We need a small four-wheeled lunar rover that carries research groups' instruments around a lander, on short sorties by day.
Each customer books one rover with one instrument, and we plan to build 10 rovers a year.

1. Payload: a 1 kg, 100 mm cube with four M3 threads on an 80 mm square in its base. It looks aft and 35° down through a clear 28 mm opening. It arrives late and must go in without dismantling the rest.
2. Stowed size: at most 520 long, 320 wide, 260 mm high. Mass: at most 6.5 kg without payload.
3. Ground: 65 mm clearance. All four wheels stay down with one on a 55 mm rise. It climbs 20°, also in tests on Earth, and turns on the spot.
4. It covers 300 m in an hour, draws at most 40 W, and runs 90 minutes at that draw on one charge.
5. Loads: 20 g in any direction while bolted to the lander. On its wheels, 50 N down on the payload's mount (5 g) and a 20 N m wrench about the fore-and-aft axis from a rear wheel.
6. Environment: vacuum, abrasive dust, sun overhead, and a 100 s ascent from air to vacuum. Cells stay below 60 °C. It need not survive the night.
7. Lander: six M4 release bolts from below, on 90° cones. The first pair is 144 mm apart, the second 60 mm behind it and 144 apart, the third 239 mm behind the first, 168 apart and 5 mm lower. Five spring pins at 5 mm pitch, in a fore-and-aft row, are centred 32 mm behind the first pair and 57 mm right of the middle.
8. Motor power must drop if the computer hangs or the stop lead is pulled.
9. Parts and materials: at most €6,000 a rover, with €1,000 of tooling for the series. We are a small robotics workshop. Two people assemble, with hand tools.

The designer's answer:

**Loads from the brief**

1. I design for 6.5 kg plus 1 kg of payload: 73.6 N on Earth. I estimate the centre of mass 113 mm behind the front axle, so the front carries 58%. One front wheel that takes its whole axle at 5 g sees 73.6 × 0.58 × 5 = 213 N. With the wheels' middles 125.5 mm off the centre line, the 20 N m wrench means 160 N on one rear wheel.

**Four wheels on uneven ground**

2. On a rigid frame, a 55 mm rise under one wheel leaves another 55 mm in the air. Rockers with a differential cure that, but need two sealed pivots and a linkage past the payload. I hang both rear wheels on one fork that rolls passively. The rise needs asin(55/251) = 12.7°, and the fork has 15° each way.

3. A pivot that also held the fork's pitch would add 160 N × 105 mm = 17 N m to the rear wall's load. Instead the fork hangs on a GE17 spherical bearing, and two links at axle height, 100 mm below, hold pitch and yaw. They turn that moment into 84 N a link, led into aluminium brackets. Both rear wheels reversing at peak torque push with 50 N at the ground, 200 mm below the ball, and add 50 N a link.

4. The payload's window takes the middle of the rear wall, up to about 177 mm above the ground. The pivot block therefore starts at 182 and the ball sits at 200, with 3 mm of metal under its race. The price appears in turns on the spot. Front and rear wheels then drag sideways equally hard, so the lighter rear pair spends 0.80 of its grip that way and the front pair 0.58: 0.42 × 0.80 = 0.58 × 0.58 = 0.34, and 0.34 × 269 balances the drive's (0.58 × 0.81 + 0.42 × 0.60) × 125.5. This drag acts 200 mm below the roll axis. A rear wheel lifts when 0.80 × grip × 200 exceeds 125.5, at a grip of about 0.8. On such ground the rover turns about the middle of its front axle instead, with the rear wheels driven five times as fast as the front ones. Then only 269/√(269² + (4 × 125.5)²) = 0.47 of the rear grip acts sideways, and both wheels stay down to 125.5 / (0.47 × 200) = 1.3. On Earth peak torque sets the limit, near a grip of 1: one rear wheel then carries 27 of the axle's 31 N and takes 27 × 0.88 × 0.1 = 2.4 N m.

5. Two 6 mm pins in curved slots end the roll. Sharing 20 N m at 27 mm radius, each takes 370 N, 6.5 mm from its root: 113 MPa. Light spring plungers bring the fork back to level with 27 mm × 1.7 to 2.5 N, about 0.05 to 0.07 N m. On the Moon a 6 kg rover's rear axle gives 4.1 N × 0.125 m = 0.5 N m on level ground, so the springs don't hold a wheel up.

**Four identical drives**

6. Steered wheels need at least one more motor and sealed pivots. The cost limit decides for skid steering, with one drive design used four times.

7. A front wheel slips at 21.3 N × 0.9 × 0.1 m = 1.9 N m. A 22 mm, 6 W gearmotor with a 474:1 gearhead gives 1.8 N m rated and 2.5 peak. A 20° slope on Earth needs 73.6 × sin 20° × 0.1 / 4 = 0.63 N m a wheel. At 60°/s the 200 mm wheel runs at 0.105 m/s.

8. The gearhead's shaft shouldn't carry the wheel. A stainless axle runs in two 12 × 24 × 6 bearings, 14 mm apart, in an aluminium housing. At 213 N the outer one sees 213 × 26.5 / 14 = 403 N, against a static rating of about 1.4 kN. A labyrinth, a felt ring and a PTFE lip seal keep dust out.

9. Wheels are printed PA12 with 32 grousers. Two 3 mm dowels drive each one: 2.5 N m over 30 mm is 83 N, about 8 MPa on the plastic. Dowels and shoulder screws stand in radial slots, so plastic and steel can grow apart.

**A box built round the cube**

10. The cube stands on a deck above the battery. Beside the cube, the two-row pack would add 36 mm and take the width to 320, the whole limit. The box is 148 × 176 × 150 mm, with boards on the side walls.

11. Moulds would break the tooling limit, so the walls are flat PA12 prints. Separate panels, rather than a printed tub, let drives and boards go on at the bench. Brass limiters take the drive screws' clamp through the plastic.

12. Four aluminium brackets pass through the floor to the lander's front bolts and tie floor, deck and side walls together. The last pair of bolts meets the fork under the rear axle, so body and fork are each held. At 20 g the average bolt takes 7.5 × 196 / 6 = 245 N. I estimate 360 N for the worst.

13. The aluminium lid is the radiator. Under a mirror film (absorptance 0.08, emittance 0.85), its 0.026 m² emits 12 W at 40 °C, absorbs 2.8 W, and nets about 9 W. Bent aluminium straps and the deck's riser lead heat to it, and blankets line the walls. Over 100 K the box moves about 0.7 mm against the lid at its screws, whose slots allow 0.8.

**Power and leads**

14. Seven 18650 cells give 7 × 3.6 V × 3.35 Ah = 84 Wh. A latched switch feeds only the motors; a missed heartbeat or an open stop loop clears it without the computer.

15. Front motor leads stay inside. Rear leads run up the fork's legs and through the hollow pivot pin, on the roll axis, where they twist instead of bending. Runs in the box are laced to printed posts.

**Making ten a year**

- Walls, wheels, brace, camera parts and cell frames: PA12 powder printing, mostly flat, with heat-set inserts where screws are reopened.
- Arms, links, link brackets and lid: laser-cut aluminium, finished on the mill.
- Deck and heat straps: laser-cut sheet, bent. Block covers and link caps: the same, flat.
- Power and motor boards: FR4, reflowed.
- Pivot block, fork block and hold-down brackets: milled aluminium.
- Axles, pivot pin, sleeves, housings, motor plates and barrels: turned, with related seats in one chucking where possible. Bronze plungers and brass link bushes: turned too.
- Centring springs: coiled stainless wire.
- Stop plate: laser-cut stainless. Gaskets, felts and blankets: cut sheet.
- Bought: gearmotors, bearings, seals, cells welded into a finished pack, protection board, computer, camera, windows, antenna, connectors and fasteners.

**Assembly and service**

1. Fit brackets, dock contacts and battery to the floor.
2. Build the four drives. Fit out both side panels with drives, straps and boards.
3. Join sides, rear wall with pivot block, and front wall with camera. Plug in, lace the leads, and fit the top frame.
4. Build the fork, hang it on its pin, plug in its leads and bolt on the links.
5. Lower the deck with the payload through the open top, slide it forward onto the camera's pad and screw it down.
6. Fit plungers, springs and the pivot block's cover, then lid and wheels.

For a payload change, eight lid screws and four deck screws come out, then the cube's own four on the bench.

**Check against the brief**

- Payload: mounting, 28 mm opening and late fitting through the lid met. At full roll the fork comes within about 5° of the view's axis, by estimate.
- Size: met, 469 × 284 × 236 mm of 520 × 320 × 260.
- Mass: estimated at 5.0 kg; to be weighed.
- Clearance: met, 75 mm under the fork's feet for the 65 asked.
- 55 mm rise: met, 12.7° of 15°.
- 20° slope: torque met; grip in loose soil to be tested.
- Turning on the spot: about the rover's own middle, missed above a grip of about 0.8, where a rear wheel lifts. There it must turn about its front axle's middle, with the rear wheels five times as fast as the front ones. By the sum above that serves up to a grip of 1.3, or about 1 on Earth; to be tested.
- Range: met on firm ground, 377 m in an hour without wheel slip. The 300 m asked leave 20% for slip in loose soil; to be tested.
- 90 minutes: charge met on nominal capacity, 84 Wh / 40 W = 2.1 h; cold cells to be tested. Missed under overhead sun, where the pause for hot cells may interrupt it: at peak torque the rear motors take 15 of the 40 W outside, so up to 25 W heats the box, and the lid nets about 9 W at 40 °C. The lid must therefore reach out over the front wheels as a larger radiator, with a blanket under the overhang: noon ground at 390 K can put 0.85 × 5.67 × 10⁻⁸ × (390⁴ − 313⁴) = 650 W/m² into bare paint at 40 °C, and the film nets only 9 / 0.026 = 350. The lid's area has to be worked out for 90 minutes at 40 W, and it adds mass and may screen the antenna.
- 40 W: to be tested. Motors at peak torque take 4 × 0.3 A × 25.2 V = 30 W; computer, camera and payload add 6.5 W. The 10 W battery heater would exceed the limit, so hard driving waits for a warm pack.
- 50 N on the deck: met. A front bracket screw takes 16 N, 24 mm from the nearest payload screw: 29 MPa in a 20 mm strip, of about 195 at yield.
- 20 N m: the leg's weakest section sees 138 MPa. If only one stop pin touches, it sees 227 MPa; that and the printed rear wall are to be tested.
- 20 g: missed at the deck; the rest to be tested. Fore and aft, the payload's centre, 52 mm above the brackets, puts 196 N × 52 / (2 × 60) = 85 N on a front deck screw. Sideways it is 46 N, up or down 63 N, and in the worst slanting direction √(85² + 46² + 63²) = 115 N: about 205 MPa in that strip, against a yield near 195. The deck must go from 2 to 3 mm, which brings this to about 90 MPa, and the lid must sit 1 mm higher, to keep the 1.5 mm gap for the pad on the cube.
- Cells: estimated at 54 °C on the move under overhead sun; to be tested. Long hard driving would exceed 60 °C, so the computer pauses the drive at 55 °C.
- Ascent: the vent has 280 mm² of open pores; to be tested.
- Dust: to be tested.
- Vacuum: not shown. Gearmotors and bearings have to be ordered with a vacuum grease, which the model doesn't name yet, and run in a vacuum chamber with the cells.
- Lander bolts and pins: met. Six M4 threads with 90° cones stand 144, 144 and 168 mm apart, the second pair 60 and the third 239 mm behind the first, the third 5 mm lower. Five pads at 5 mm pitch are centred 32 mm behind the first pair and 57 mm to the right.
- Motor cut-off: provided; to be tested.
- Cost: not costed. Printed walls, one drive design, skid steering and a passive fork serve it, but the parts have to be priced against €6,000 a rover and €1,000 of tooling before release.
- Two people with hand tools: missed at the battery, whose tabs are welded; it must be bought as a finished pack.

The model below still has the small lid and the 2 mm deck, and I can't release it until the larger lid and the thicker deck are drawn.

design.py (build123d, millimetres) builds the pieces and their assembly, and ends with product, the parts list, where each made piece names the folder of its shop programs. Its other words: bodies: what moves as one, the first standing still; joins: how the copies of a body hold; joints: a tree, each at 0 in the pose drawn; holds_by: the pair that keeps a setting, or hand, or load; lifted: off the floor for this move; stops: copies that meet at the end of a range; loops: pins that close a linkage; followers: pushed along until they touch; rolls: how it runs on the floor; springs: their two ends; cables: drawn only; order: each copy with the way it comes from, and how far; show: about six seconds of the product at work; along: threaded on before the wire is fixed; bends: pressed aside as the other moves; carries: the load of its use; yearly: how many are made in a year; spec: the ratings, loads, sizes and flows of such a product; turn: leaves its place by turning; drives: what moves each axis; tools: tool points with their payload. Part 1 of 4:

FILE: design.py
"""Jaguar 1: a four-wheeled, skid-steered lunar rover. x runs rearward from the front axle, z up from the ground."""
from math import atan2, cos, degrees, radians, sin, tan

from build123d import *


NEAR, FAR = -1, 1  # the sign of y on the rover's left and right
SIDES = (NEAR, FAR)

# Wheels
WHEEL_D, WHEEL_W, WHEEL_IN, WHEELBASE = 200, 33, 109, 269
AXLE_Z = WHEEL_D / 2
RIM_OD, RIM_ID, HUB_OD, HUB_RECESS_D = 172, 153, 55, 42
SPOKE, SPOKE_R, SPOKE_CENTRE, SPOKE_FILLET = 6, 115, 132, 5
GROUSERS, GROUSER_ROOT, GROUSER_TIP, GROUSER_CROWN, GROUSER_ARCH_R, GROUSER_BLEND = 32, 4.5, 2, 13, 24, 5
WHEEL_LEAN = (-16, 30, -41, 71)  # the spokes' axis from upright: front left, front right, rear left, rear right
CAP_T, CAP_LENS_R, CAP_WAIST, CAP_LENS_DEPTH, CAP_EYE = 3, 18.5, 9, 1, 3
SHOULDER_D, SHOULDER_HEAD_D, SHOULDER_HEAD_H, SHOULDER_THREAD, WHEEL_SHOULDER, CAP_SHOULDER = 4, 7, 1.8, 4, 3, 6  # M3 shoulder screws
WAVE_D, WAVE_T, WAVE_GAP, WHEEL_DOWEL_L, WHEEL_SLIDE = 9, 0.5, 0.7, 8, 0.3  # the slide is twice what 100 K moves the web against the axle

# Wheel drive, in z outward from the face that it is screwed to
DRIVE_D, MOUNT_R, PILOT_D, PILOT_L = 44, 17, 25, 10
MOTOR_D, MOTOR_L, GEARHEAD_L, MOTOR_FACE, LEAD_ANGLE = 22, 15, 37, 4, 60
MOTOR_PILOT_D, MOTOR_SCREW_R, SHAFT_D, SHAFT_L, SHAFT_FLAT = 14, 9, 6, 19, 2.4
MOTOR_PLUG_W, MOTOR_PLUG_H, MOTOR_PLUG_AT, MOTOR_PLUG_BOOT, MOTOR_PLUG_END = 9, 2.8, 4, 9, 11.7  # the last three from the motor's axis
GEAR_RATIO, RATED_TORQUE, PEAK_TORQUE, WHEEL_SPEED = 474, 1.8, 2.5, 60
PLATE_T, PLATE_SPIGOT_D, PLATE_RECESS_D, PLATE_FLOOR, PLATE_NOTCH_D, PLATE_SCREW_R, PLATE_EYE = 6.5, 27, 21.5, 6.2, 6.5, 17, 12.5
PLATE_BORE = MOTOR_D + 0.3
JOURNAL_D, BEARING_D, BEARING_W, SPACER_L, SPACER_ID, SPACER_OD = 12, 24, 6, 8, 12.2, 15.5
BEARING_1, END_FLOAT = PLATE_T + 1.5, 0.1
PLATE_TOP = BEARING_1 - END_FLOAT
BEARING_2 = BEARING_1 + BEARING_W + SPACER_L
SEAL_AT = BEARING_2 + BEARING_W
LAND_D, SEAL_D, SEAL_W = 14, 20, 3
SEAL_END = SEAL_AT + 0.3 + SEAL_W
HOUSING_STEP, NOSE_D, HOUSING_END = 24, 39.5, SEAL_END + 1
AXLE_END, RING_T, GROOVE_W = 5.7, 1, 1.1
GROOVE_D, RING_LUG, RING_BACK = 11.5, 3.3, 1.8  # DIN 471 12 x 1
GROOVE_AT = BEARING_1 - END_FLOAT - RING_T
SOCKET_PLAY, SOCKET_DRILL, SOCKET_END, PUSH_HOLE = 0.025, 4.8, MOTOR_FACE + SHAFT_L + 0.5, 6.5
FLANGE_D, FLANGE_AT, FLANGE_T, SPIGOT_D, SPIGOT_L, WHEEL_SCREW_R, WEB = 40, HOUSING_END + 0.5, 4, 16, 3.5, 15, 4
FELT_ID, FELT_OD, FELT_T, FELT_SQUEEZE = 22, 25, 2, 0.2
FELT_SEAT = FLANGE_AT - FELT_T + FELT_SQUEEZE
WEB_AT = FLANGE_AT + FLANGE_T
LABYRINTH = 0.7  # the gap between hub and housing

# Body
BODY_FRONT, BODY_REAR, BODY_HALF, BODY_BOTTOM, BODY_TOP = -30, 118, 88, 85, 235
MID_X, MID_Z = (BODY_FRONT + BODY_REAR) / 2, (BODY_BOTTOM + BODY_TOP) / 2
PANEL, SKIN, LID_T, LID_EDGE = 4, 2.5, 3, 0.3
IN_FRONT, IN_REAR, IN_HALF, WALL_TOP = BODY_FRONT + PANEL, BODY_REAR - PANEL, BODY_HALF - PANEL, BODY_TOP - LID_T
TOP_ROW, BOTTOM_ROW, COLUMN_Y = BODY_TOP - 7, BODY_BOTTOM + 5, 83
END_ROW, REAR_TOP_ROW = (-74, -28, 28, 74), (-74, -48, 48, 74)
SIDE_ROW = [MID_X + d for d in (-59, -16, 16, 59)]
COLUMN = [MID_Z + d for d in (-60, -17, 17, 60)]
POCKET_HALF_W, POCKET_HALF_H, RIB, PORT_BOSS_R, GUSSET = 72, 62, 12, 35, (25, 15, 7)
SIDE_POCKET_DEPTH = 0.8
SIDE_POCKETS = ([(-52, 60), (52, 60), (40, 43), (-40, 43)], [(-38, 40), (38, 40), (0, -16)],
                [(-57, 49), (-24, 1), (-57, -22)], [(57, 30), (57, -22), (24, 1), (44, 30)])  # from the panel's middle
SILL_T, SILL_TOP, POST, FLOOR_RIM_W, FLOOR_RIM_H = 8, 126, 9, 8.5, 10
SILL_HALF, FLOOR_TOP = BODY_HALF - SILL_T, BODY_BOTTOM + SKIN
RELIEF_R, RELIEF_Y, RELIEF_REAR_Y, LOW_COLUMN = 24.5, 86, 81.5, (76.5, 103)  # room for the link to swing
LIMITER_D, LIMITER_L, WASHER_D, WASHER_T = 6, 8, 9, 0.8  # a brass sleeve takes each M4's clamp through a printed wall
SIDE_RIB, SIDE_RIB_X, SIDE_RIB_Z = 3, (24, 64), 173  # carry the blankets

# Hold-downs for launch: four brackets in the body, two threads on the fork
HOLD_X, HOLD_Y, HOLD_Z, HOLD_T, HOLD_FOOT, HOLD_SHOULDER, HOLD_POST, HOLD_FILLET, HOLD_CONE = (30, 90), 72, 83, 10, 12, 110, 8, 3.5, 7
CHEEK_T, CHEEK_DEPTH, BOLT_LIMITER_D, BOLT_WASHER_D, BOLT_WASHER_T = 6, 5, 10, 12, 1.6

# Top frame, lid and blankets
FRAME_W, FRAME_BOTTOM, FRAME_PLAY, FRAME_KEY, LID_GASKET_T, LID_GASKET_GAP = 7.5, 224, 0.15, (8, 3), 1, 0.7
PANEL_TOP, FILM_T, PATCH_D = WALL_TOP - LID_GASKET_GAP, 0.25, 14
LID_SCREW_OFFSET, LID_SLIDE, LID_POCKET_W, LID_POCKET_DEPTH = 38, 0.8, 6, 1.8  # the slide is what 100 K moves the box against the lid
BLANKET_T, BLANKET_GAP = 1, 0.5

# Camera port, antenna and vent
HOOD_D, HOOD_WALL, HOOD_L, HOOD_FLOOR, APERTURE = 45, 1.5, 13, 3, 30
PORT_FLANGE_D, PORT_FLANGE_T, PORT_SCREW_R, PORT_RING = 66, 3, 28, 4
WINDOW_D, WINDOW_T, WINDOW_DOME, GASKET_SHEET, GASKET_T = 38, 2, 10, 2, 1.6
CAMERA_W, CAMERA_HOLES, CAMERA_X, LENS_D, LENS_L = 34, 28, -8, 14, 18
ANTENNA_AT, ANTENNA_KNOB_D, ANTENNA_KNOB_L, WHIP_D, WHIP_L, WHIP_DROOP = (91, 200), 11, 9, 2, 60, 21
VENT_AT, VENT_D = (109, 200), 4
FILTER_AT, FILTER_D, FILTER_T, FILTER_APERTURE = (-57, 145), 38, 1.5, 32
PAYLOAD_APERTURE, SNOUT_Z, SNOUT_DIP, SNOUT_D, SNOUT_L, SNOUT_LIP = 28, 150, 35, 44, 18, 2

# Pivot block and fork block
BLOCK_HALF, BLOCK_BOTTOM, PIVOT_END, FORK_START, FORK_END, FORK_TOP = 37, 182, 174, 177, 203, 230
BALL_X, BALL_Z, ROLL = 164, 200, 15  # as low as the block allows
BALL_BORE, BALL_D, BALL_W, RACE_D, RACE_W = 17, 25, 14, 30, 10  # ISO 12240-1 GE17, sealed
PIN_BORE, PIN_NECK_D, PIN_FLANGE_D, PIN_FLANGE_T, PIN_SCREW_R, PIN_NOSE = 12, 19.5, 32, 6, 12.5, 3
PIN_GROOVE_D, PIN_RING_LUG, PIN_RING_BACK = 16.2, 3.8, 2.3  # DIN 471 17 x 1
STOP_T, STOP_W, STOP_H, STOP_EYE, STOP_R, STOP_PIN_D, STOP_SLOT, STOP_SCREWS = 3, 68, 32, 26, 27, 6, 7.5, (17, 12)
STOP_CORNER, STOP_PLAY, STOP_PIN_AT, STOP_PIN_L, PIN_POCKET_W, PIN_POCKET_L = 4, 0.3, -5, 30, 8, 23
PLUNGER_D, PLUNGER_L, PLUNGER_FLOOR, PLUNGER_CUP, PLUNGER_BORE, PLUNGER_Y, PLUNGER_AT = 12, 20, 2, 10.4, 12.2, 26.5, -3
SPRING_OD, SPRING_WIRE, SPRING_COILS, SPRING_FREE = 10, 0.6, 12, 42
SLOT_WIPER_T, SLOT_WIPER_WEB = 6, 4
ROOM_W, ROOM_L, ROOM_R, ROOM_FLOOR, BLOCK_WALL, BLOCK_EDGE, LOCK_D, LOCK_R, LOCK_DEPTH = 64, 26, 8, 4, 8, 1, 4, 24, 8
BLOCK_SCREWS, COVER_T, COVER_SCREW_Y, PIVOT_COVER_SCREWS, FORK_COVER_SCREWS = (28, (192, 218)), 3, 17, (122, 161), (190,)
CABLE_HOLE_D, LEAD_D, LEAD_PITCH, BLOCK_PILOT_D, PIN_LIP_D, PIN_LIP = 14, 3.5, 4.6, 20, 11.2, 1.5
COUPLING_PITCH, COUPLING_D, COUPLING_L, COUPLING_FLANGE, LEAD_PLUG_D, LEAD_PLUG_L, LEAD_NOSE = 7.5, 5, 12, (7, 1.5), 4.2, 9, (3.2, 4)

# Arms and brace; the outline is in x and z from the rear axle
ARM_IN, ARM_T, ARM_EDGE_R, FOOT_R = BLOCK_HALF, 8, 1, 25
ARM_NOSE, ARM_TOP, ARM_DEPTH, LEG_FRONT, LEG_REAR, KNEE, ARM_SLOPE = -91.5, 130, 22, 5, 25, -29, 21
ARM_SCREWS = [(x, z) for x in (-84, -72) for z in (112, 126)]
ARM_DOWELS, DOWEL_D, DOWEL_L, DOWEL_OUT = [((x + ARM_SCREWS[-1][0]) / 2, z) for x, z in ARM_SCREWS[:2]], 3, 10, 4
LEG_X = (LEG_FRONT + LEG_REAR) / 2 - 0.5
BRACE_LOW, BRACE_HIGH, BRACE_PITCH = 30, 97, 10
BRACE_SCREWS = [(LEG_X + d * BRACE_PITCH / 2, z) for d in (-1, 1) for z in (BRACE_LOW, BRACE_HIGH)]
ARM_WINDOWS = (((-83, 119), (-42, 119), 6), ((-20, 115), (6, 105), 7), ((LEG_X, 86), (LEG_X, 43), 7))
BRACE_DEPTH, BRACE_BAR, BRACE_PAD_H, BRACE_PAD_T = 18, 8, 10, 9
BARREL_SEAT, MOTOR_POCKET_D, MOTOR_POCKET_DEPTH, LEAD_GROOVE, LEAD_GROOVE_DEPTH = 1, 24, 6, 4, 5.5
BRACKET_T, BRACKET_R, EAR_R, EAR_T = 8, 23, 9, 6
BRACKET_FLAT = DRIVE_D / 2
BARREL_L = BODY_HALF - BRACKET_T - (ARM_IN + ARM_T - BARREL_SEAT)

# Lower links
LINK_FRONT, LINK_REAR, LINK_Y, LINK_T, LINK_H, LINK_EYE_R, LINK_END_R = HOLD_X[1], 234, 93.5, 5, 20, 22, 11
LINK_L = LINK_REAR - LINK_FRONT
LINK_WINDOWS, LINK_WINDOW_H, LINK_HOLES, LINK_HOLE_D = ((29, 82), (114, 126)), 11, (94, 102), 4
LINK_CAP_D, LINK_CAP_T, LINK_CAP_EYE, LINK_CAP_R = 40, 1.5, 18.4, 16
EYE_BORE, EYE_BALL_D, EYE_BALL_W, EYE_RACE_D = 6, 13, 9, 16  # ISO 12240-1 GE6FW
STAKE, STAKE_D = 0.4, 17.6
SLEEVE_D, SLEEVE_COLLAR_D, SLEEVE_NECK_D, LINK_WASHER_T = 9, 15, 8.6, 3
SLEEVE_H = LINK_Y - EYE_BALL_W / 2 - RELIEF_Y
ANCHOR_D, ANCHOR_L = 13, RELIEF_Y - SILL_HALF
WIPER_OD, WIPER_ID, WIPER_T, PIVOT_WIPER_T = 18, 11.2, 1, 2
SHIM_D, SHIM_T = 8, 1  # under the rear bolts' heads, which then clear the wipers at full roll

# Battery, deck and boards
CELL_D, CELL_MAX_D, CELL_L, CELL_PITCH, CELL_X, CELL_Z, CELL_WALL, CELL_SOCKET = 18.4, 18.6, 65, 20, 34, 99.5, 2, 6
CELLS = [(k * CELL_PITCH / 2, ((k + 1) % 2) * CELL_PITCH * sin(radians(60))) for k in range(-3, 4)]  # from the middle of the pack's lower row
PACK_X = CELL_X + 1.5 * CELL_PITCH
TAB_W, TAB_T, FUSE_D, FUSE_L, FRAME_FOOT_X, FRAME_FOOT_Y, FRAME_FOOT_T = 7, 0.2, 2.4, 4.5, CELL_PITCH, 40, 3
BOSS_D, BOSS_TOP = 9, FLOOR_TOP + 6.5
DECK_Z, DECK_T, DECK_FRONT, DECK_REAR, DECK_HALF, DECK_SCREW_Y, RISER_X, RISER_W = 128.5, 2, 5, 98, 59.5, 55, -2.5, 80
PAYLOAD_W, PAYLOAD_HOLES = 100, 80
PAYLOAD_X = RISER_X + 2 * DECK_T + PAYLOAD_W / 2
STRAP_Y, STRAP_T, STRAP_W, STRAP_BELOW, STRAP_FLANGE, STRAP_NOTCH, STRAP_SCREWS, BOARD_GAP = 76, 2, 68, 55, 15, (-12, -17), (29, 48), 3
BOARD_T, BOARD_R, BOARD_Y, BOARD_INSET = 1.6, 3, STRAP_Y - STRAP_T - BOARD_GAP, 4
POWER_BOARD, POWER_AT = (90, 54), (35, 157)
MOTOR_BOARD, MOTOR_AT = (96, 86), (38, 173)
COMPUTER, COMPUTER_AT, COMPUTER_HOLES = (65, 30), (24, 206), (58, 23)
PAD_GAP, CHIP_PAD, LID_PAD, PAYLOAD_PAD, BOARD_PAD, CAMERA_PAD, CELL_PAD = 1.5, (14, 14, 2), (60, 10, 2), (30, 30, 2), (30, 30, 3.5), (16, 16, 4.5), (50, 20, 3)
BOARD_PAD_AT, CAMERA_PAD_Y = {NEAR: MOTOR_AT, FAR: (27, 168)}, -3
PROTECTION, PROTECTION_AT, IMU, IMU_AT = (32, 46), (2, -12), (26, 20), (2, 28)
HEATER_W, HEATER_T, HEATER_DROP, THERMISTOR_Y = 40, 0.4, 6.5, 23.3
REAR_PORT_Y, REAR_PORT_PAD, SWITCH_Z, STOP_Z = 67, 18, 150, 170
DOCK_AT, DOCK_L, DOCK_W, DOCK_H, DOCK_LIP, DOCK_PADS, DOCK_PITCH = (62, 57), 26, 8, 8, 2, 5, 5
# Side-entry headers. No two purposes share a size, so a plug fits only where it belongs
JST = {"VH": (3.96, 15.4, 3.9, 8.5), "XH": (2.5, 11.5, 4.9, 6.1), "PH": (2, 7.6, 3.9, 4.8)}  # pitch, depth, width beyond the end pins, height
JST_PINS, VH_HOLE = {"VH": 13.4, "XH": 9.2, "PH": 6.25}, 1.7  # how far the pins stand behind the mouth
HEADERS = {"Supply": ("VH", 2), "Bus": ("XH", 2), "Arming": ("XH", 3), "Thermal": ("XH", 4), "Dock": ("XH", 5),
           "Loop": ("PH", 2), "Payload": ("PH", 4), "Control": ("PH", 7), "Drive": ("PH", 8), "Computer": ("PH", 12)}
PLUG_OUT = 3
# x, y of each mouth on its board, and the way that it faces
POWER_MOUTHS = {"Supply": (-30, -27, 270), "Thermal": (-15, -27, 270), "Dock": (12, -27, 270), "Bus": (29, -27, 270), "Arming": (45, SWITCH_Z - POWER_AT[1], 0),
                "Loop": (45, STOP_Z - POWER_AT[1], 0), "Payload": (30, 27, 90), "Computer": (-45, 0, 180)}
MOTOR_MOUTHS = {"Bus": (-24, -43, 270), "Control": (48, 20, 0)}
DRIVE_MOUTHS = {"front left": (24, -43, 270), "front right": (-2, -43, 270), "rear left": (-48, 22, 180), "rear right": (-48, 0, 180)}

# Harness: where its runs lie, and the printed posts that they are tied to
FRONT_RUN_X, REAR_RUN_X, LOW_RUN_Z, TOP_RUN_Z, TAP_RUN, FRONT_LEAD_D = -21.3, 105.5, 117, 210.5, (14.8, 41.5, 107.7), 3
TIE_POST_W, TIE_POST_L, TIE_BRIDGE, TIE_SLOT, TIE_W, TIE_T = 4, 6, 1.4, (1.2, 3), 2.4, 0.4
TIE_SIZES = {"Wide tie": 3.5, "Tie": 2.5, "Fine tie": 1.5}  # the bundles that they close round

# Fits, and fastener sizes by thread
TIGHT, REAMED_TIGHT, PRINTED_TIGHT = 0.01, 0.03, 0.08  # interference on a turned seat, in a reamed hole and in a printed one
PLAY, PANEL_HOLE = 0.4, 3.6  # on the diameter of a printed seat; M3 clearance between two printed pieces
EYE_SEAT_D = EYE_RACE_D + 0.01  # a slip fit: the staking holds the thin race, so its ball stays free in the cold
CLEAR = {2: 2.2, 2.5: 2.9, 3: 3.4, 4: 4.5, 6: 6.6}
TAP_DRILL = {3: 2.5, 4: 3.3, 6: 5}
SUNK_D = {2: 4.48, 3: 6.72, 4: 8.96}
INSERT_L = {2: 4, 2.5: 6, 3: 6}
UP, DOWN = (Align.CENTER, Align.CENTER, Align.MIN), (Align.CENTER, Align.CENTER, Align.MAX)


# ---------------------------------------------------------------- places and common features
def seat(point, normal):
    """A place whose z points along normal, out of the work."""
    return Plane(origin=point, x_dir=(0, 1, 0) if normal[0] else (1, 0, 0), z_dir=normal).location


def sunk(places, depth):
    return [place * Pos(0, 0, -depth) for place in places]


def on_side(side, x, y, z):
    """A place y from the middle on that side, with z pointing outward and y up."""
    return Plane(origin=(x, side * y, z), x_dir=(-side, 0, 0), z_dir=(0, side, 0)).location


def at_x(x):
    return Plane.YZ.offset(x)


def at_y(y):
    return Plane.XZ.offset(-y)


def at_z(z):
    return Plane.XY.offset(z)


def ring_of(radius, angles, z=0):
    return [Pos(radius * cos(radians(a)), radius * sin(radians(a)), z) for a in angles]


def corners(w, h, z=0):
    return [Pos(sx * w / 2, sy * h / 2, z) for sx in (-1, 1) for sy in (-1, 1)]


def board_holes(size, z=0):
    return corners(size[0] - 2 * BOARD_INSET, size[1] - 2 * BOARD_INSET, z)


def flipped(places):
    return [place * Rot(180, 0, 0) for place in places]


def point(place, x=0, y=0, z=0):
    return [round(v, 2) for v in (place * Pos(x, y, z)).position]


def way(place, x=0, y=0, z=1):
    return [round(v, 4) for v in (place * Pos(x, y, z)).position - place.position]


def block(x0, x1, y0, y1, z0, z1, mode=Mode.ADD):
    with Locations(((x0 + x1) / 2, (y0 + y1) / 2, (z0 + z1) / 2)):
        Box(abs(x1 - x0), abs(y1 - y0), abs(z1 - z0), mode=mode)


def bosses(places, d, depth):
    with Locations(*places):
        Cylinder(d / 2, depth, align=DOWN)


def holes(places, d, depth, lead_in=0):
    with Locations(*places):
        Cylinder(d / 2, depth, align=DOWN, mode=Mode.SUBTRACT)
        if lead_in:
            Cone(d / 2, d / 2 + lead_in, lead_in, align=DOWN, mode=Mode.SUBTRACT)


def sunk_holes(places, thread, depth):
    """Clearance holes, countersunk for ISO 10642."""
    holes(places, CLEAR[thread], depth, (SUNK_D[thread] - CLEAR[thread]) / 2)


def insert_holes(places, thread):
    holes(places, thread + 1, INSERT_L[thread] + 1)


def tapped_holes(places, thread, depth, drilled):
    holes(places, thread, depth)
    holes(places, TAP_DRILL[thread], drilled)


def radial_slots(angles, top, width, depth):
    """Slots in a wheel or its cap, along which it grows and shrinks against the axle."""
    with BuildSketch(at_z(top)) as slots:
        with Locations(*[Rot(0, 0, angle) * Pos(WHEEL_SCREW_R, 0) for angle in angles]):
            SlotCenterToCenter(2 * WHEEL_SLIDE, width)
    extrude(slots.sketch, -depth, mode=Mode.SUBTRACT)


def tie_posts(wall):
    """A post with an eye under each of that wall's ties."""
    for place, d in ties_on(wall):
        eye = -d / 2 - TIE_BRIDGE
        with Locations(place):
            block(-TIE_POST_W / 2, TIE_POST_W / 2, -WALLS[wall].to_local_coords(place.position).Z, -d / 2, -TIE_POST_L / 2, TIE_POST_L / 2)
            block(-TIE_POST_W / 2, TIE_POST_W / 2, eye - TIE_SLOT[0], eye, -TIE_SLOT[1] / 2, TIE_SLOT[1] / 2, Mode.SUBTRACT)


def section(points):
    """The half section of a round piece, from (diameter, z) corners."""
    with BuildSketch(Plane.XZ) as half:
        Polygon(*[(d / 2, z) for d, z in points], align=None)
    return half.sketch


def near(shapes, *points):
    return [shapes.sort_by_distance((*point, 0))[0] for point in points]


def make_ring(outside, inside, length):
    with BuildPart() as ring:
        Cylinder(outside / 2, length, align=UP)
        Cylinder(inside / 2, length, align=UP, mode=Mode.SUBTRACT)
    return ring.part


# ---------------------------------------------------------------- where the screws and units sit
CORNERS = [(x, side) for x in (0, WHEELBASE) for side in SIDES]
DRIVES = [on_side(side, x, BODY_HALF, AXLE_Z) for x, side in CORNERS]
WHEELS = [drive * Rot(0, 0, side * lean) for drive, (x, side), lean in zip(DRIVES, CORNERS, WHEEL_LEAN)]
MOTOR_TURNS = [90 + side * (90 - LEAD_ANGLE) for x, side in CORNERS]  # each lead leaves upward and rearward
MOTORS = [drive * Rot(0, 0, turn) for drive, turn in zip(DRIVES, MOTOR_TURNS)]
MOUNT_HOLES, FRONT_MOUNT_HOLES = ring_of(MOUNT_R, (0, 180)), ring_of(MOUNT_R, (90, 205, 335))  # every motor plate has both patterns
PLATE_HOLES = ring_of(PLATE_SCREW_R, (45, 135, 270))
MOTOR_ANGLES = range(0, 360, 120)
WHEEL_ANGLES, CAP_ANGLES, DOWEL_ANGLES = (45, 135, 225, 315), (90, 270), (0, 180)

FRONT_TOP = [seat((BODY_FRONT, y, TOP_ROW), (-1, 0, 0)) for y in END_ROW]
REAR_TOP = [seat((BODY_REAR, y, TOP_ROW), (1, 0, 0)) for y in REAR_TOP_ROW]
SIDE_TOP = {side: [on_side(side, x, BODY_HALF, TOP_ROW) for x in SIDE_ROW] for side in SIDES}
FRONT_BOTTOM = [seat((BODY_FRONT, y, BOTTOM_ROW), (-1, 0, 0)) for y in END_ROW]
REAR_BOTTOM = [seat((BODY_REAR, y, BOTTOM_ROW), (1, 0, 0)) for y in END_ROW]
SIDE_BOTTOM = {side: [on_side(side, SIDE_ROW[2], BODY_HALF, BOTTOM_ROW)] for side in SIDES}
FRONT_COLUMN = {side: [seat((BODY_FRONT, side * COLUMN_Y, z), (-1, 0, 0)) for z in COLUMN] for side in SIDES}
REAR_COLUMN = {side: [seat((BODY_REAR, side * y, z), (1, 0, 0)) for y, z in [LOW_COLUMN] + [(COLUMN_Y, z) for z in COLUMN[1:]]] for side in SIDES}
FRAME_SCREWS = FRONT_TOP + REAR_TOP + SIDE_TOP[NEAR] + SIDE_TOP[FAR]
LID_PLACE = Pos(MID_X, 0, WALL_TOP)
LID_SIZE, OPENING = (BODY_REAR - BODY_FRONT, 2 * BODY_HALF), (IN_REAR - IN_FRONT, 2 * IN_HALF)
LID_HOLES = corners(2 * LID_SCREW_OFFSET, OPENING[1] - FRAME_W) + corners(OPENING[0] - FRAME_W, 2 * LID_SCREW_OFFSET)
LID_SLOTS = [hole * Rot(0, 0, degrees(atan2(hole.position.Y, hole.position.X))) for hole in LID_HOLES]  # each points at the lid's middle

PORT = Plane(origin=(BODY_FRONT, 0, MID_Z), x_dir=(0, 1, 0), z_dir=(1, 0, 0)).location  # z points into the body
PORT_SEAT = PANEL + PORT_RING
PORT_HOLES = ring_of(PORT_SCREW_R, (45, 135, 225, 315))
WINDOW_AT = -1 + GASKET_T
BRACKET_NOSE = WINDOW_AT + WINDOW_T + GASKET_T
CAMERA_AT = CAMERA_X - BODY_FRONT

PIVOT_AXIS = Plane(origin=(BALL_X, 0, BALL_Z), x_dir=(0, 1, 0), z_dir=(1, 0, 0)).location  # z points rearward
STOP_AT = RACE_W / 2
STOP_HOLES = corners(2 * STOP_SCREWS[0], 2 * STOP_SCREWS[1])
PIN_FLANGE_AT = FORK_START - BALL_X
PIN_HOLES = ring_of(PIN_SCREW_R, (45, 135, 225, 315))
STOP_PINS = ring_of(STOP_R, (180, 0))
PLUNGERS = [Pos(BALL_X + PLUNGER_AT, side * PLUNGER_Y, BALL_Z + STOP_PIN_D / 2) for side in SIDES]  # each rests on its ledge, level with a stop pin's top
PLUNGER_ROOM = WALL_TOP - BALL_Z - STOP_PIN_D / 2
SPRING_L = PLUNGER_ROOM - PLUNGER_FLOOR
BLOCK_SEATS = [seat((BODY_REAR, side * BLOCK_SCREWS[0], z), (-1, 0, 0)) for side in SIDES for z in BLOCK_SCREWS[1]]
PIVOT_COVER_SEATS = [Pos(x, side * COVER_SCREW_Y, WALL_TOP) for x in PIVOT_COVER_SCREWS for side in SIDES]
FORK_COVER_SEATS = [Pos(x, side * COVER_SCREW_Y, FORK_TOP) for x in FORK_COVER_SCREWS for side in SIDES]
ARM_SEATS = [on_side(side, WHEELBASE + x, ARM_IN, AXLE_Z + z) for side in SIDES for x, z in ARM_SCREWS]
DOWEL_SEATS = [on_side(side, WHEELBASE + x, ARM_IN, AXLE_Z + z) for side in SIDES for x, z in ARM_DOWELS]
BRACE_SEATS = [on_side(side, WHEELBASE + x, ARM_IN, AXLE_Z + z) for side in SIDES for x, z in BRACE_SCREWS]
LINK_PINS = [on_side(side, x, LINK_Y, AXLE_Z) for x in (LINK_FRONT, LINK_REAR) for side in SIDES]
ANCHORS = sunk(LINK_PINS[:2], LINK_Y - RELIEF_Y)
LINKS = [Plane(origin=(LINK_FRONT, side * LINK_Y, AXLE_Z), x_dir=(1, 0, 0), z_dir=(0, side, 0)).location for side in SIDES]
LINK_CAP_HOLES = ring_of(LINK_CAP_R, (0, 180))

PACK = [on_side(side, PACK_X, CELL_L / 2, CELL_Z) for side in SIDES]  # the cells' end faces
THERMISTORS = [seat((PACK_X + x - CELL_D / 2, side * THERMISTOR_Y, CELL_Z + z), (-1, 0, 0)) for (x, z), side in zip(CELLS, SIDES)]  # on a lower and an upper cell
FRAME_SEATS = [Pos(PACK_X + d * FRAME_FOOT_X, side * FRAME_FOOT_Y, BOSS_TOP) for side in SIDES for d in (-1, 1)]
PROTECTION_HOLES, IMU_HOLES = ring_of(PROTECTION[1] / 2 - BOARD_INSET, (90, 270)), ring_of(IMU[0] / 2 - BOARD_INSET, (0, 180))
MODULE_SEATS = [Pos(*PROTECTION_AT, BOSS_TOP) * hole for hole in PROTECTION_HOLES] + [Pos(*IMU_AT, BOSS_TOP) * hole for hole in IMU_HOLES]
DECK_SEATS = [Pos(x, side * DECK_SCREW_Y, DECK_Z) for x in HOLD_X for side in SIDES]
HOLDS = [Plane(origin=(x, side * HOLD_Y, HOLD_Z), x_dir=(0, side, 0), z_dir=(side, 0, 0)).location for x in HOLD_X for side in SIDES]  # x points outward, y up
HOLD_BOLTS = [on_side(side, HOLD_X[0], BODY_HALF, AXLE_Z) for side in SIDES]  # the rear pair of brackets takes the links' bolts
FLOOR_SCREWS = flipped(sunk(DECK_SEATS, DECK_Z - BODY_BOTTOM))
DOCK = Pos(*DOCK_AT, BODY_BOTTOM)


def on_wall(side, at, y=BOARD_Y):
    """A place on the inside of a side panel: z points into the body, y up."""
    return Plane(origin=(at[0], side * y, at[1]), x_dir=(side, 0, 0), z_dir=(0, -side, 0)).location


WALLS = {"floor": at_z(FLOOR_TOP), "front": at_x(IN_FRONT), "rear": Plane(seat((IN_REAR, 0, 0), (-1, 0, 0))), **{side: Plane(on_wall(side, (0, 0), IN_HALF)) for side in SIDES}}
MOTOR_PLACE, POWER_PLACE, COMPUTER_PLACE = on_wall(NEAR, MOTOR_AT), on_wall(FAR, POWER_AT), on_wall(FAR, COMPUTER_AT)
BOARD_SEATS = {NEAR: [MOTOR_PLACE * hole for hole in board_holes(MOTOR_BOARD)], FAR: [POWER_PLACE * hole for hole in board_holes(POWER_BOARD)]}
STRAPS = {NEAR: on_wall(NEAR, (MOTOR_AT[0], COMPUTER_AT[1]), STRAP_Y), FAR: on_wall(FAR, COMPUTER_AT, STRAP_Y)}
STRAP_HOLES = {NEAR: [Pos(d * STRAP_SCREWS[0], y) for d in (-1, 1) for y in (0, -STRAP_SCREWS[1])], FAR: [Pos(STRAP_SCREWS[0], -STRAP_SCREWS[1])]}
STRAP_SEATS = {side: [STRAPS[side] * hole for hole in STRAP_HOLES[side]] for side in SIDES}
COMPUTER_SEATS = [STRAPS[FAR] * hole for hole in corners(*COMPUTER_HOLES)]
ANTENNA = on_side(NEAR, ANTENNA_AT[0], BODY_HALF, ANTENNA_AT[1])
VENT = on_side(NEAR, VENT_AT[0], BODY_HALF, VENT_AT[1])
SWITCH, STOP_SOCKET = (seat((BODY_REAR, REAR_PORT_Y, z), (1, 0, 0)) for z in (SWITCH_Z, STOP_Z))
FILTER = seat((IN_REAR, *FILTER_AT), (-1, 0, 0))
SNOUT = seat((BODY_REAR, 0, SNOUT_Z), (-cos(radians(SNOUT_DIP)), 0, sin(radians(SNOUT_DIP)))) * Pos(0, 0, -SNOUT_L)  # its mouth; z points at the payload
PAYLOAD_PORT = SNOUT * Pos(0, 0, SNOUT_LIP + WINDOW_T)
CABLE_ENTRY = seat((BODY_REAR, 0, BALL_Z), (1, 0, 0))
COUPLINGS = [CABLE_ENTRY * place for place in ring_of(COUPLING_PITCH / 2, (90, 270))]  # for the rear left and rear right motor


# ---------------------------------------------------------------- wheel and drive
def make_grouser():
    root, tip = RIM_OD / 2, WHEEL_D / 2
    with BuildPart() as grouser:
        with BuildSketch(Plane.XZ) as arch:
            with BuildLine():
                Polyline((root, WHEEL_W), (root - 1, WHEEL_W), (root - 1, 0), (root, 0))
                RadiusArc((root, 0), (tip, (WHEEL_W - GROUSER_CROWN) / 2), -GROUSER_ARCH_R)
                Line((tip, (WHEEL_W - GROUSER_CROWN) / 2), (tip, (WHEEL_W + GROUSER_CROWN) / 2))
                RadiusArc((tip, (WHEEL_W + GROUSER_CROWN) / 2), (root, WHEEL_W), -GROUSER_ARCH_R)
            make_face()
            fillet(arch.vertices().group_by(Axis.X)[-1], GROUSER_BLEND)
        extrude(amount=GROUSER_ROOT, both=True)
        with BuildSketch():
            Polygon((root - 1, -GROUSER_ROOT / 2), (tip, -GROUSER_TIP / 2), (tip, GROUSER_TIP / 2), (root - 1, GROUSER_ROOT / 2), align=None)
        extrude(amount=WHEEL_W, mode=Mode.INTERSECT)
    return grouser.part


def make_wheel():
    inner = WHEEL_IN - BODY_HALF
    outer = inner + WHEEL_W
    grouser = make_grouser()
    with BuildSketch() as spokes:
        with GridLocations(2 * SPOKE_CENTRE, 0, 2, 1):
            Circle(SPOKE_R + SPOKE / 2)
            Circle(SPOKE_R - SPOKE / 2, mode=Mode.SUBTRACT)
    with BuildPart() as wheel:
        with BuildSketch(at_z(inner)):
            Circle(RIM_OD / 2)
        extrude(amount=WHEEL_W)
        with BuildSketch(at_z(inner)) as windows:
            Circle(RIM_ID / 2)
            Circle(HUB_OD / 2, mode=Mode.SUBTRACT)
            add(spokes.sketch, mode=Mode.SUBTRACT)
            fillet(windows.vertices().filter_by(lambda v: abs(v.Y) > SPOKE), SPOKE_FILLET)
        extrude(amount=WHEEL_W, mode=Mode.SUBTRACT)
        for face in wheel.faces().filter_by(Plane.XY):
            fillet([edge for wire in wheel.faces().sort_by_distance(face.center()).filter_by(Plane.XY)[0].inner_wires() for edge in wire.edges()], 0.8)
        # The hub overhangs the housing in two steps, as a labyrinth
        wide, narrow, bore = DRIVE_D + 2 * LABYRINTH, NOSE_D + 2 * LABYRINTH, SPIGOT_D + PLAY
        revolve(section([(0, inner), (wide + 1, inner), (wide, inner + 0.5), (wide, HOUSING_STEP + LABYRINTH), (narrow, HOUSING_STEP + LABYRINTH),
                         (narrow, WEB_AT), (bore + 1, WEB_AT), (bore, WEB_AT + 0.5), (bore, WEB_AT + WEB), (HUB_RECESS_D, WEB_AT + WEB),
                         (HUB_RECESS_D, outer - 0.8), (HUB_RECESS_D + 1.6, outer), (0, outer)]), Axis.Z, mode=Mode.SUBTRACT)
        # Two dowels drive the wheel (8 MPa at peak torque), and they and the screws' shoulders centre it, each in its slot.
        # The shoulders seat on the axle, so only wave washers press on the plastic
        radial_slots(DOWEL_ANGLES, WEB_AT + WEB, DOWEL_D - PRINTED_TIGHT, WEB)
        radial_slots(WHEEL_ANGLES + CAP_ANGLES, WEB_AT + WEB, SHOULDER_D + 0.1, WEB)
        holes(ring_of(WHEEL_SCREW_R, WHEEL_ANGLES, WEB_AT + WEB), WAVE_D + 2 * WHEEL_SLIDE, WEB - WHEEL_SHOULDER + WAVE_GAP)
        with Locations((0, 0, inner)), PolarLocations(0, GROUSERS):
            add(grouser)
    return wheel.part


def make_hub_cap():
    with BuildPart() as cap:
        Cylinder(HUB_RECESS_D / 2 - 0.3, CAP_T, align=UP)
        with BuildSketch(at_z(CAP_T)):
            with GridLocations(2 * CAP_LENS_R + CAP_WAIST + 4, 0, 2, 1):
                Circle(CAP_LENS_R + 2)
            Circle(CAP_LENS_R, mode=Mode.INTERSECT)
        extrude(amount=-CAP_LENS_DEPTH, mode=Mode.SUBTRACT)
        holes([Pos(0, 0, CAP_T)], CAP_EYE, CAP_T)
        radial_slots(CAP_ANGLES, CAP_T, SHOULDER_D + PLAY, CAP_T)
        holes(ring_of(WHEEL_SCREW_R, CAP_ANGLES, CAP_T), WAVE_D + 2 * WHEEL_SLIDE, WEB + CAP_T - CAP_SHOULDER + WAVE_GAP)
        holes(flipped(ring_of(WHEEL_SCREW_R, WHEEL_ANGLES)), SHOULDER_HEAD_D + 1, WHEEL_SHOULDER + SHOULDER_HEAD_H + 0.2 - WEB)  # over the wheel's screws
    return cap.part


AXLE_PROFILE = [(JOURNAL_D - 0.6, AXLE_END), (JOURNAL_D + TIGHT, AXLE_END + 0.3), (JOURNAL_D + TIGHT, SEAL_AT), (LAND_D - 0.6, SEAL_AT),
                (LAND_D, SEAL_AT + 0.8), (LAND_D, FLANGE_AT), (FLANGE_D - 0.6, FLANGE_AT), (FLANGE_D, FLANGE_AT + 0.3), (FLANGE_D, WEB_AT - 0.3), (FLANGE_D - 0.6, WEB_AT),
                (SPIGOT_D, WEB_AT), (SPIGOT_D, WEB_AT + SPIGOT_L - 0.5), (SPIGOT_D - 1, WEB_AT + SPIGOT_L)]


def make_axle():
    end = WEB_AT + SPIGOT_L
    with BuildPart() as axle:
        revolve(section([(SOCKET_DRILL, AXLE_END), *AXLE_PROFILE, (PUSH_HOLE, end), (PUSH_HOLE, SOCKET_END),
                         (SOCKET_DRILL, SOCKET_END - 0.3 * (PUSH_HOLE - SOCKET_DRILL))]), Axis.Z)
        revolve(section([(GROOVE_D, GROOVE_AT), (LAND_D, GROOVE_AT), (LAND_D, GROOVE_AT + GROOVE_W), (GROOVE_D, GROOVE_AT + GROOVE_W)]), Axis.Z, mode=Mode.SUBTRACT)
        # D-bore for the gearhead's 6 mm flatted shaft. The whole flat bears, 145 MPa at peak torque, and retaining compound fills the play;
        # a rod through the hole behind it presses the shaft out again
        with BuildSketch(at_z(AXLE_END)):
            Circle(SHAFT_D / 2 + SOCKET_PLAY)
            with Locations((0, SHAFT_FLAT + SOCKET_PLAY)):
                Rectangle(SHAFT_D, SHAFT_D, align=(Align.CENTER, Align.MIN), mode=Mode.SUBTRACT)
        extrude(amount=SOCKET_END - AXLE_END, mode=Mode.SUBTRACT)
        holes(ring_of(WHEEL_SCREW_R, WHEEL_ANGLES + CAP_ANGLES, WEB_AT), 3, FLANGE_T)
        holes(ring_of(WHEEL_SCREW_R, DOWEL_ANGLES, WEB_AT), DOWEL_D - REAMED_TIGHT, FLANGE_T, 0.3)
    return axle.part


HOUSING_OUTSIDE = [(DRIVE_D - 0.6, PLATE_T), (DRIVE_D, PLATE_T + 0.3), (DRIVE_D, HOUSING_STEP - 0.5), (DRIVE_D - 1, HOUSING_STEP), (NOSE_D, HOUSING_STEP),
                   (NOSE_D, FELT_SEAT), (FELT_ID, FELT_SEAT), (FELT_ID, HOUSING_END - 0.3), (FELT_ID - 0.6, HOUSING_END)]
HOUSING_INSIDE = [(PLATE_SPIGOT_D + 0.6, PLATE_T), (PLATE_SPIGOT_D, PLATE_T + 0.3), (PLATE_SPIGOT_D, BEARING_1 + 0.3), (BEARING_D + 0.8, BEARING_1 + 0.3),
                  (BEARING_D, BEARING_1 + 0.7), (BEARING_D, SEAL_AT), (SEAL_D + 0.6, SEAL_AT), (SEAL_D, SEAL_AT + 0.3), (SEAL_D, SEAL_END),
                  (LAND_D + 0.6, SEAL_END), (LAND_D + 0.6, HOUSING_END)]
HOUSING_THREAD, HOUSING_DRILLED, HOUSING_RELIEF = 6.5, 9.5, 3.5


def make_bearing_housing():  # seats for two 6901 bearings, 14 apart, and a 14 x 20 x 3 seal
    with BuildPart() as housing:
        revolve(section(HOUSING_OUTSIDE + HOUSING_INSIDE[::-1]), Axis.Z)
        tapped_holes(flipped(sunk(PLATE_HOLES, -PLATE_T)), 3, HOUSING_THREAD, HOUSING_DRILLED)
        holes(flipped(sunk(MOUNT_HOLES + FRONT_MOUNT_HOLES, -PLATE_T)), CLEAR[4], HOUSING_RELIEF)
    return housing.part


PLATE_OUTSIDE = [(PILOT_D - 0.65, -PILOT_L), (PILOT_D - 0.05, -PILOT_L + 0.3), (PILOT_D - 0.05, 0), (DRIVE_D - 0.6, 0), (DRIVE_D, 0.3), (DRIVE_D, PLATE_T - 0.3),
                 (DRIVE_D - 0.6, PLATE_T), (PLATE_SPIGOT_D - 0.03, PLATE_T), (PLATE_SPIGOT_D - 0.03, PLATE_TOP - 0.3), (PLATE_SPIGOT_D - 0.63, PLATE_TOP)]
PLATE_INSIDE = [(PLATE_BORE + 0.6, -PILOT_L), (PLATE_BORE, -PILOT_L + 0.3), (PLATE_BORE, MOTOR_FACE), (MOTOR_PILOT_D + 0.6, MOTOR_FACE), (MOTOR_PILOT_D, MOTOR_FACE + 0.3),
                (MOTOR_PILOT_D, MOTOR_FACE + 1.1), (PLATE_EYE, MOTOR_FACE + 1.1), (PLATE_EYE, PLATE_FLOOR), (PLATE_RECESS_D, PLATE_FLOOR), (PLATE_RECESS_D, PLATE_TOP)]


def make_motor_plate():  # the motor's screws lie flush, under the lugs of the axle's circlip
    with BuildPart() as plate:
        revolve(section(PLATE_OUTSIDE + PLATE_INSIDE[::-1]), Axis.Z)
        holes(ring_of(MOTOR_SCREW_R, MOTOR_ANGLES, PLATE_TOP), PLATE_NOTCH_D, PLATE_TOP - PLATE_FLOOR)
        sunk_holes(ring_of(MOTOR_SCREW_R, MOTOR_ANGLES, PLATE_FLOOR), 2, PLATE_FLOOR - MOTOR_FACE)
        holes(flipped(MOUNT_HOLES + FRONT_MOUNT_HOLES), 4, PLATE_T)
        sunk_holes(flipped(PLATE_HOLES), 3, PLATE_T)
    return plate.part


def make_bearing_spacer():  # between the inner rings; the wave spring round it pushes the outer rings apart
    with BuildPart() as spacer:
        revolve(section([(SPACER_ID, 0), (SPACER_OD, 0), (SPACER_OD, SPACER_L - 0.3), (SPACER_OD - 0.6, SPACER_L), (SPACER_ID, SPACER_L)]), Axis.Z)
    return spacer.part


def make_felt_ring():  # soft felt, SAE F-10 (0.18 g/cm3), narrow and near the axis: it drags under 0.1 N m
    return make_ring(FELT_OD, FELT_ID - 0.4, FELT_T)


BARREL_OD, BARREL_HOLE = DRIVE_D - 0.05, 4.8
BARREL_OUTSIDE = [(BARREL_OD - 0.6, 0), (BARREL_OD, 0.3), (BARREL_OD, BARREL_L - 0.3), (BARREL_OD - 0.6, BARREL_L)]
BARREL_INSIDE = [(PILOT_D + 0.6, 0), (PILOT_D, 0.3), (PILOT_D, BARREL_L - 0.3), (PILOT_D + 0.6, BARREL_L)]


def make_motor_barrel():
    with BuildPart() as barrel:
        revolve(section(BARREL_OUTSIDE + BARREL_INSIDE[::-1]), Axis.Z)
        holes(flipped(MOUNT_HOLES), BARREL_HOLE, BARREL_L)
    return barrel.part


# ---------------------------------------------------------------- body
def end_pockets():
    """The four triangles that the crossed ribs leave on the front and rear panels, each with a gusset under its two middle screws."""
    base, tip, high = GUSSET
    with BuildSketch() as pockets:
        Rectangle(2 * POCKET_HALF_W, 2 * POCKET_HALF_H)
        for way in (-1, 1):
            SlotCenterPoint((0, 0), (POCKET_HALF_W + RIB, way * (POCKET_HALF_H + RIB)), RIB, mode=Mode.SUBTRACT)
        for turn, edge in zip(range(0, 360, 90), 2 * (POCKET_HALF_W, POCKET_HALF_H)):
            Polygon((edge, -base), (edge, base), (edge - high, tip), (edge - high, -tip), rotation=turn, align=None, mode=Mode.SUBTRACT)
        RegularPolygon(PORT_BOSS_R, 8, mode=Mode.SUBTRACT)
    return pockets.sketch


def cut_link_relief(side):
    """The recess that the lower link swings into."""
    with BuildPart() as relief:
        with BuildSketch(at_y(0)):
            with Locations((LINK_FRONT, AXLE_Z)):
                Circle(RELIEF_R)
                Rectangle(2 * RELIEF_R, 2 * RELIEF_R, align=(Align.MIN, Align.CENTER))
        extrude(amount=BODY_HALF, dir=(0, side, 0))
        with BuildSketch(at_z(AXLE_Z)):
            Polygon(*[(x, side * y) for x, y in ((MID_X, RELIEF_Y), (LINK_FRONT + 7, RELIEF_Y), (BODY_REAR, RELIEF_REAR_Y), (BODY_REAR, BODY_HALF), (MID_X, BODY_HALF))], align=None)
        extrude(amount=RELIEF_R, both=True, mode=Mode.INTERSECT)
    add(relief.part, mode=Mode.SUBTRACT)


def make_front_panel():
    pockets = end_pockets()
    with BuildPart() as panel:
        block(BODY_FRONT, IN_FRONT, -BODY_HALF, BODY_HALF, BODY_BOTTOM, PANEL_TOP)
        with BuildSketch(at_x(BODY_FRONT)), Locations((0, MID_Z)):
            add(pockets)
        extrude(amount=PANEL - SKIN, mode=Mode.SUBTRACT)
        bosses([PORT * Pos(0, 0, PORT_SEAT)], PORT_FLANGE_D, PORT_RING)
        holes([PORT * Pos(0, 0, PORT_SEAT)], HOOD_D + PLAY, PORT_SEAT, 0.5)
        insert_holes([PORT * hole for hole in sunk(PORT_HOLES, -PORT_SEAT)], 2.5)
        holes(FRONT_TOP, CLEAR[3], PANEL)
        holes(FRONT_BOTTOM + FRONT_COLUMN[NEAR] + FRONT_COLUMN[FAR], PANEL_HOLE, PANEL)
        tie_posts("front")
    return panel.part

def make_rear_panel():
    pockets = end_pockets()
    with BuildPart() as snout:
        bosses(flipped([SNOUT]), SNOUT_D, SNOUT_D)
        split(bisect_by=at_x(IN_REAR))
    with BuildPart() as panel:
        block(IN_REAR, BODY_REAR, -BODY_HALF, BODY_HALF, BODY_BOTTOM, PANEL_TOP)
        with BuildSketch(at_x(BODY_REAR)), Locations((0, MID_Z)):
            add(pockets)
        extrude(amount=SKIN - PANEL, mode=Mode.SUBTRACT)
        # A pad and two ribs carry the pivot block
        block(IN_REAR, BODY_REAR, -BLOCK_HALF, BLOCK_HALF, BLOCK_BOTTOM, PANEL_TOP)
        block(IN_REAR - PANEL, IN_REAR, -BLOCK_HALF, BLOCK_HALF, BLOCK_BOTTOM, FRAME_BOTTOM)
        block(IN_REAR - PANEL, IN_REAR, -FRAME_KEY[0] / 2, FRAME_KEY[0] / 2, FRAME_BOTTOM, FRAME_BOTTOM + FRAME_KEY[1])  # lets the top frame in one way only
        bosses([SWITCH, STOP_SOCKET], REAR_PORT_PAD, PANEL)
        for side in SIDES:
            block(IN_REAR - PANEL, IN_REAR, side * (BLOCK_HALF - PANEL), side * BLOCK_HALF, BODY_BOTTOM + FLOOR_RIM_H + 0.5, BLOCK_BOTTOM)
            cut_link_relief(side)
        holes(flipped(BLOCK_SEATS), LIMITER_D - PRINTED_TIGHT, LIMITER_L)
        holes([CABLE_ENTRY], BLOCK_PILOT_D + PLAY, 2 * PANEL, 0.5)
        holes([SWITCH], 6 + PLAY, PANEL)
        holes([STOP_SOCKET], 8 + PLAY, PANEL)
        # The payload looks aft and down, under the brace, at the ground between the rear wheels; its window is bedded in silicone
        add(snout.part)
        holes(flipped(sunk([SNOUT], -SNOUT_LIP)), WINDOW_D + 2, SNOUT_D)
        holes(flipped([SNOUT]), PAYLOAD_APERTURE, SNOUT_LIP)
        # The box's 2.9 litres of air leave through a filter with 280 mm2 of open pores: under 2 kPa across the walls in a 100 s ascent
        bosses([FILTER], FILTER_D + 4, PANEL)
        holes([FILTER], FILTER_D + PLAY, FILTER_T)
        holes([FILTER], FILTER_APERTURE, PANEL)
        tie_posts("rear")
        holes(REAR_TOP, CLEAR[3], PANEL)
        holes(REAR_BOTTOM + REAR_COLUMN[NEAR] + REAR_COLUMN[FAR], PANEL_HOLE, PANEL)
    return panel.part


CHEEK_GAP, CHEEK_BOTTOM = HOLD_T + PLAY, FLOOR_TOP + BLANKET_T + BLANKET_GAP


def side_panel(side):
    drive, anchor, bolt = (places[SIDES.index(side)] for places in (DRIVES, ANCHORS, HOLD_BOLTS))
    mounts = [drive * hole for hole in FRONT_MOUNT_HOLES]
    post_bottom, post_top = BODY_BOTTOM + FLOOR_RIM_H + 0.5, FRAME_BOTTOM
    with BuildPart() as panel:
        block(IN_FRONT, IN_REAR, side * IN_HALF, side * BODY_HALF, BODY_BOTTOM, PANEL_TOP)
        with BuildSketch(at_y(side * BODY_HALF)) as pockets:
            with Locations((MID_X, MID_Z)):
                for outline in SIDE_POCKETS:
                    Polygon(*outline, align=None)
            fillet(pockets.vertices(), 1)
        extrude(amount=SIDE_POCKET_DEPTH, dir=(0, -side, 0), mode=Mode.SUBTRACT)
        # Sill, corner posts and board bosses on the inside
        block(IN_FRONT, IN_REAR, side * SILL_HALF, side * IN_HALF, BODY_BOTTOM, SILL_TOP)
        for x0, x1 in ((IN_FRONT, IN_FRONT + POST), (IN_REAR - POST, IN_REAR)):
            block(x0, x1, side * (BODY_HALF - POST - 1), side * IN_HALF, post_bottom, post_top)
        block(IN_REAR - POST, IN_REAR, side * (LOW_COLUMN[0] - POST / 2), side * SILL_HALF, post_bottom, LOW_COLUMN[1] + POST / 2)
        # Ribs, flush with the sill: the blanket is stuck to them all round its edge and across its middle
        for x in (IN_FRONT + POST + SIDE_RIB / 2, *SIDE_RIB_X, IN_REAR - POST - SIDE_RIB / 2):
            block(x - SIDE_RIB / 2, x + SIDE_RIB / 2, side * SILL_HALF, side * IN_HALF, SILL_TOP, post_top)
        for z in (SIDE_RIB_Z, post_top - SIDE_RIB / 2):
            block(IN_FRONT + POST, IN_REAR - POST, side * SILL_HALF, side * IN_HALF, z - SIDE_RIB / 2, z + SIDE_RIB / 2)
        bosses(BOARD_SEATS[side], BOSS_D, IN_HALF - BOARD_Y)
        bosses(STRAP_SEATS[side], BOSS_D, IN_HALF - STRAP_Y)
        insert_holes(BOARD_SEATS[side] + STRAP_SEATS[side], 3)
        tie_posts(side)
        cut_link_relief(side)
        # Two cheeks keep each hold-down bracket from turning with its bolt
        for x in HOLD_X:
            for hand in (-1, 1):
                block(x + hand * CHEEK_GAP / 2, x + hand * (CHEEK_GAP / 2 + CHEEK_T), side * (SILL_HALF - CHEEK_DEPTH), side * SILL_HALF, CHEEK_BOTTOM, HOLD_SHOULDER)
        # Seats for the drive's whole flange, for the link's anchor and for the front bracket's limiter
        bosses([drive], DRIVE_D, SILL_T)
        holes([drive], PILOT_D + PLAY, SILL_T, 0.3)
        holes(mounts, LIMITER_D - PRINTED_TIGHT, LIMITER_L)
        holes(sunk(mounts, LIMITER_L), WASHER_D + 1, POST)
        holes([anchor], ANCHOR_D - PRINTED_TIGHT, ANCHOR_L, 0.3)
        holes([bolt], BOLT_LIMITER_D - PRINTED_TIGHT, LIMITER_L)
        holes(SIDE_TOP[side], CLEAR[3], PANEL)
        holes(SIDE_BOTTOM[side], PANEL_HOLE, SILL_T)
        insert_holes(sunk(FRONT_COLUMN[side] + REAR_COLUMN[side], PANEL), 3)
        if side == NEAR:
            holes([ANTENNA], 6 + PLAY, PANEL)
            holes([VENT], VENT_D + PLAY, 6)
            holes([VENT], VENT_D - 1.5, POST + 1)
        else:
            bosses(COMPUTER_SEATS, BOSS_D - 1, IN_HALF - STRAP_Y)
            insert_holes(COMPUTER_SEATS, 2.5)
    return panel.part


def make_left_panel():
    return side_panel(NEAR)


def make_right_panel():
    return side_panel(FAR)


FLOOR_INSERTS = sunk(FRONT_BOTTOM + REAR_BOTTOM, PANEL) + sunk(SIDE_BOTTOM[NEAR] + SIDE_BOTTOM[FAR], SILL_T) + FRAME_SEATS + MODULE_SEATS
# Rims for the panels' screws, as (x0, x1, y0, y1)
FLOOR_RIMS = [(IN_FRONT, IN_FRONT + FLOOR_RIM_W, -SILL_HALF, SILL_HALF), (IN_REAR - FLOOR_RIM_W, IN_REAR, -SILL_HALF, SILL_HALF)] + [
    (HOLD_X[0] + CHEEK_GAP / 2 + CHEEK_T + 1, HOLD_X[1] - CHEEK_GAP / 2 - CHEEK_T - 1, side * (SILL_HALF - FLOOR_RIM_W), side * SILL_HALF) for side in SIDES]


def make_floor():
    with BuildPart() as floor:
        block(IN_FRONT, IN_REAR, -SILL_HALF, SILL_HALF, BODY_BOTTOM, FLOOR_TOP)
        for rim in FLOOR_RIMS:
            block(*rim, FLOOR_TOP, BODY_BOTTOM + FLOOR_RIM_H)
        holes(sunk(DRIVES[:2], SILL_T), PILOT_D + 1, PILOT_L - SILL_T + 1)
        holes(sunk([drive * hole for drive in DRIVES[:2] for hole in FRONT_MOUNT_HOLES], SILL_T), WASHER_D + 1, 3.3)
        bosses(FRAME_SEATS + MODULE_SEATS, BOSS_D, BOSS_TOP - FLOOR_TOP)
        insert_holes(FLOOR_INSERTS, 3)
        tie_posts("floor")
        # The lander's interface: the hold-down brackets' feet come through the floor, and its spring pins meet the dock contacts
        for x in HOLD_X:
            for side in SIDES:
                block(x - CHEEK_GAP / 2, x + CHEEK_GAP / 2, side * (HOLD_Y - HOLD_FOOT / 2 - HOLD_FILLET), side * SILL_HALF, BODY_BOTTOM, FLOOR_TOP, Mode.SUBTRACT)
        holes(FLOOR_SCREWS, PANEL_HOLE, SKIN)
        with Locations(DOCK):
            Box(DOCK_L + PLAY, DOCK_W + PLAY, SKIN, align=UP, mode=Mode.SUBTRACT)
    return floor.part


HOLD_OUT, HOLD_POST_X, HOLD_BASE, HOLD_TOP = SILL_HALF - HOLD_Y, DECK_SCREW_Y - HOLD_Y, FLOOR_TOP - HOLD_Z, DECK_Z - HOLD_Z
HOLD_SCREW_SEATS = [seat((HOLD_POST_X, HOLD_BASE, 0), (0, -1, 0)), seat((HOLD_POST_X, HOLD_TOP, 0), (0, 1, 0))]  # floor and deck
HOLD_SEAT, HOLD_BOLT_SEAT = seat((0, 0, 0), (0, -1, 0)), seat((HOLD_OUT, AXLE_Z - HOLD_Z, 0), (1, 0, 0))
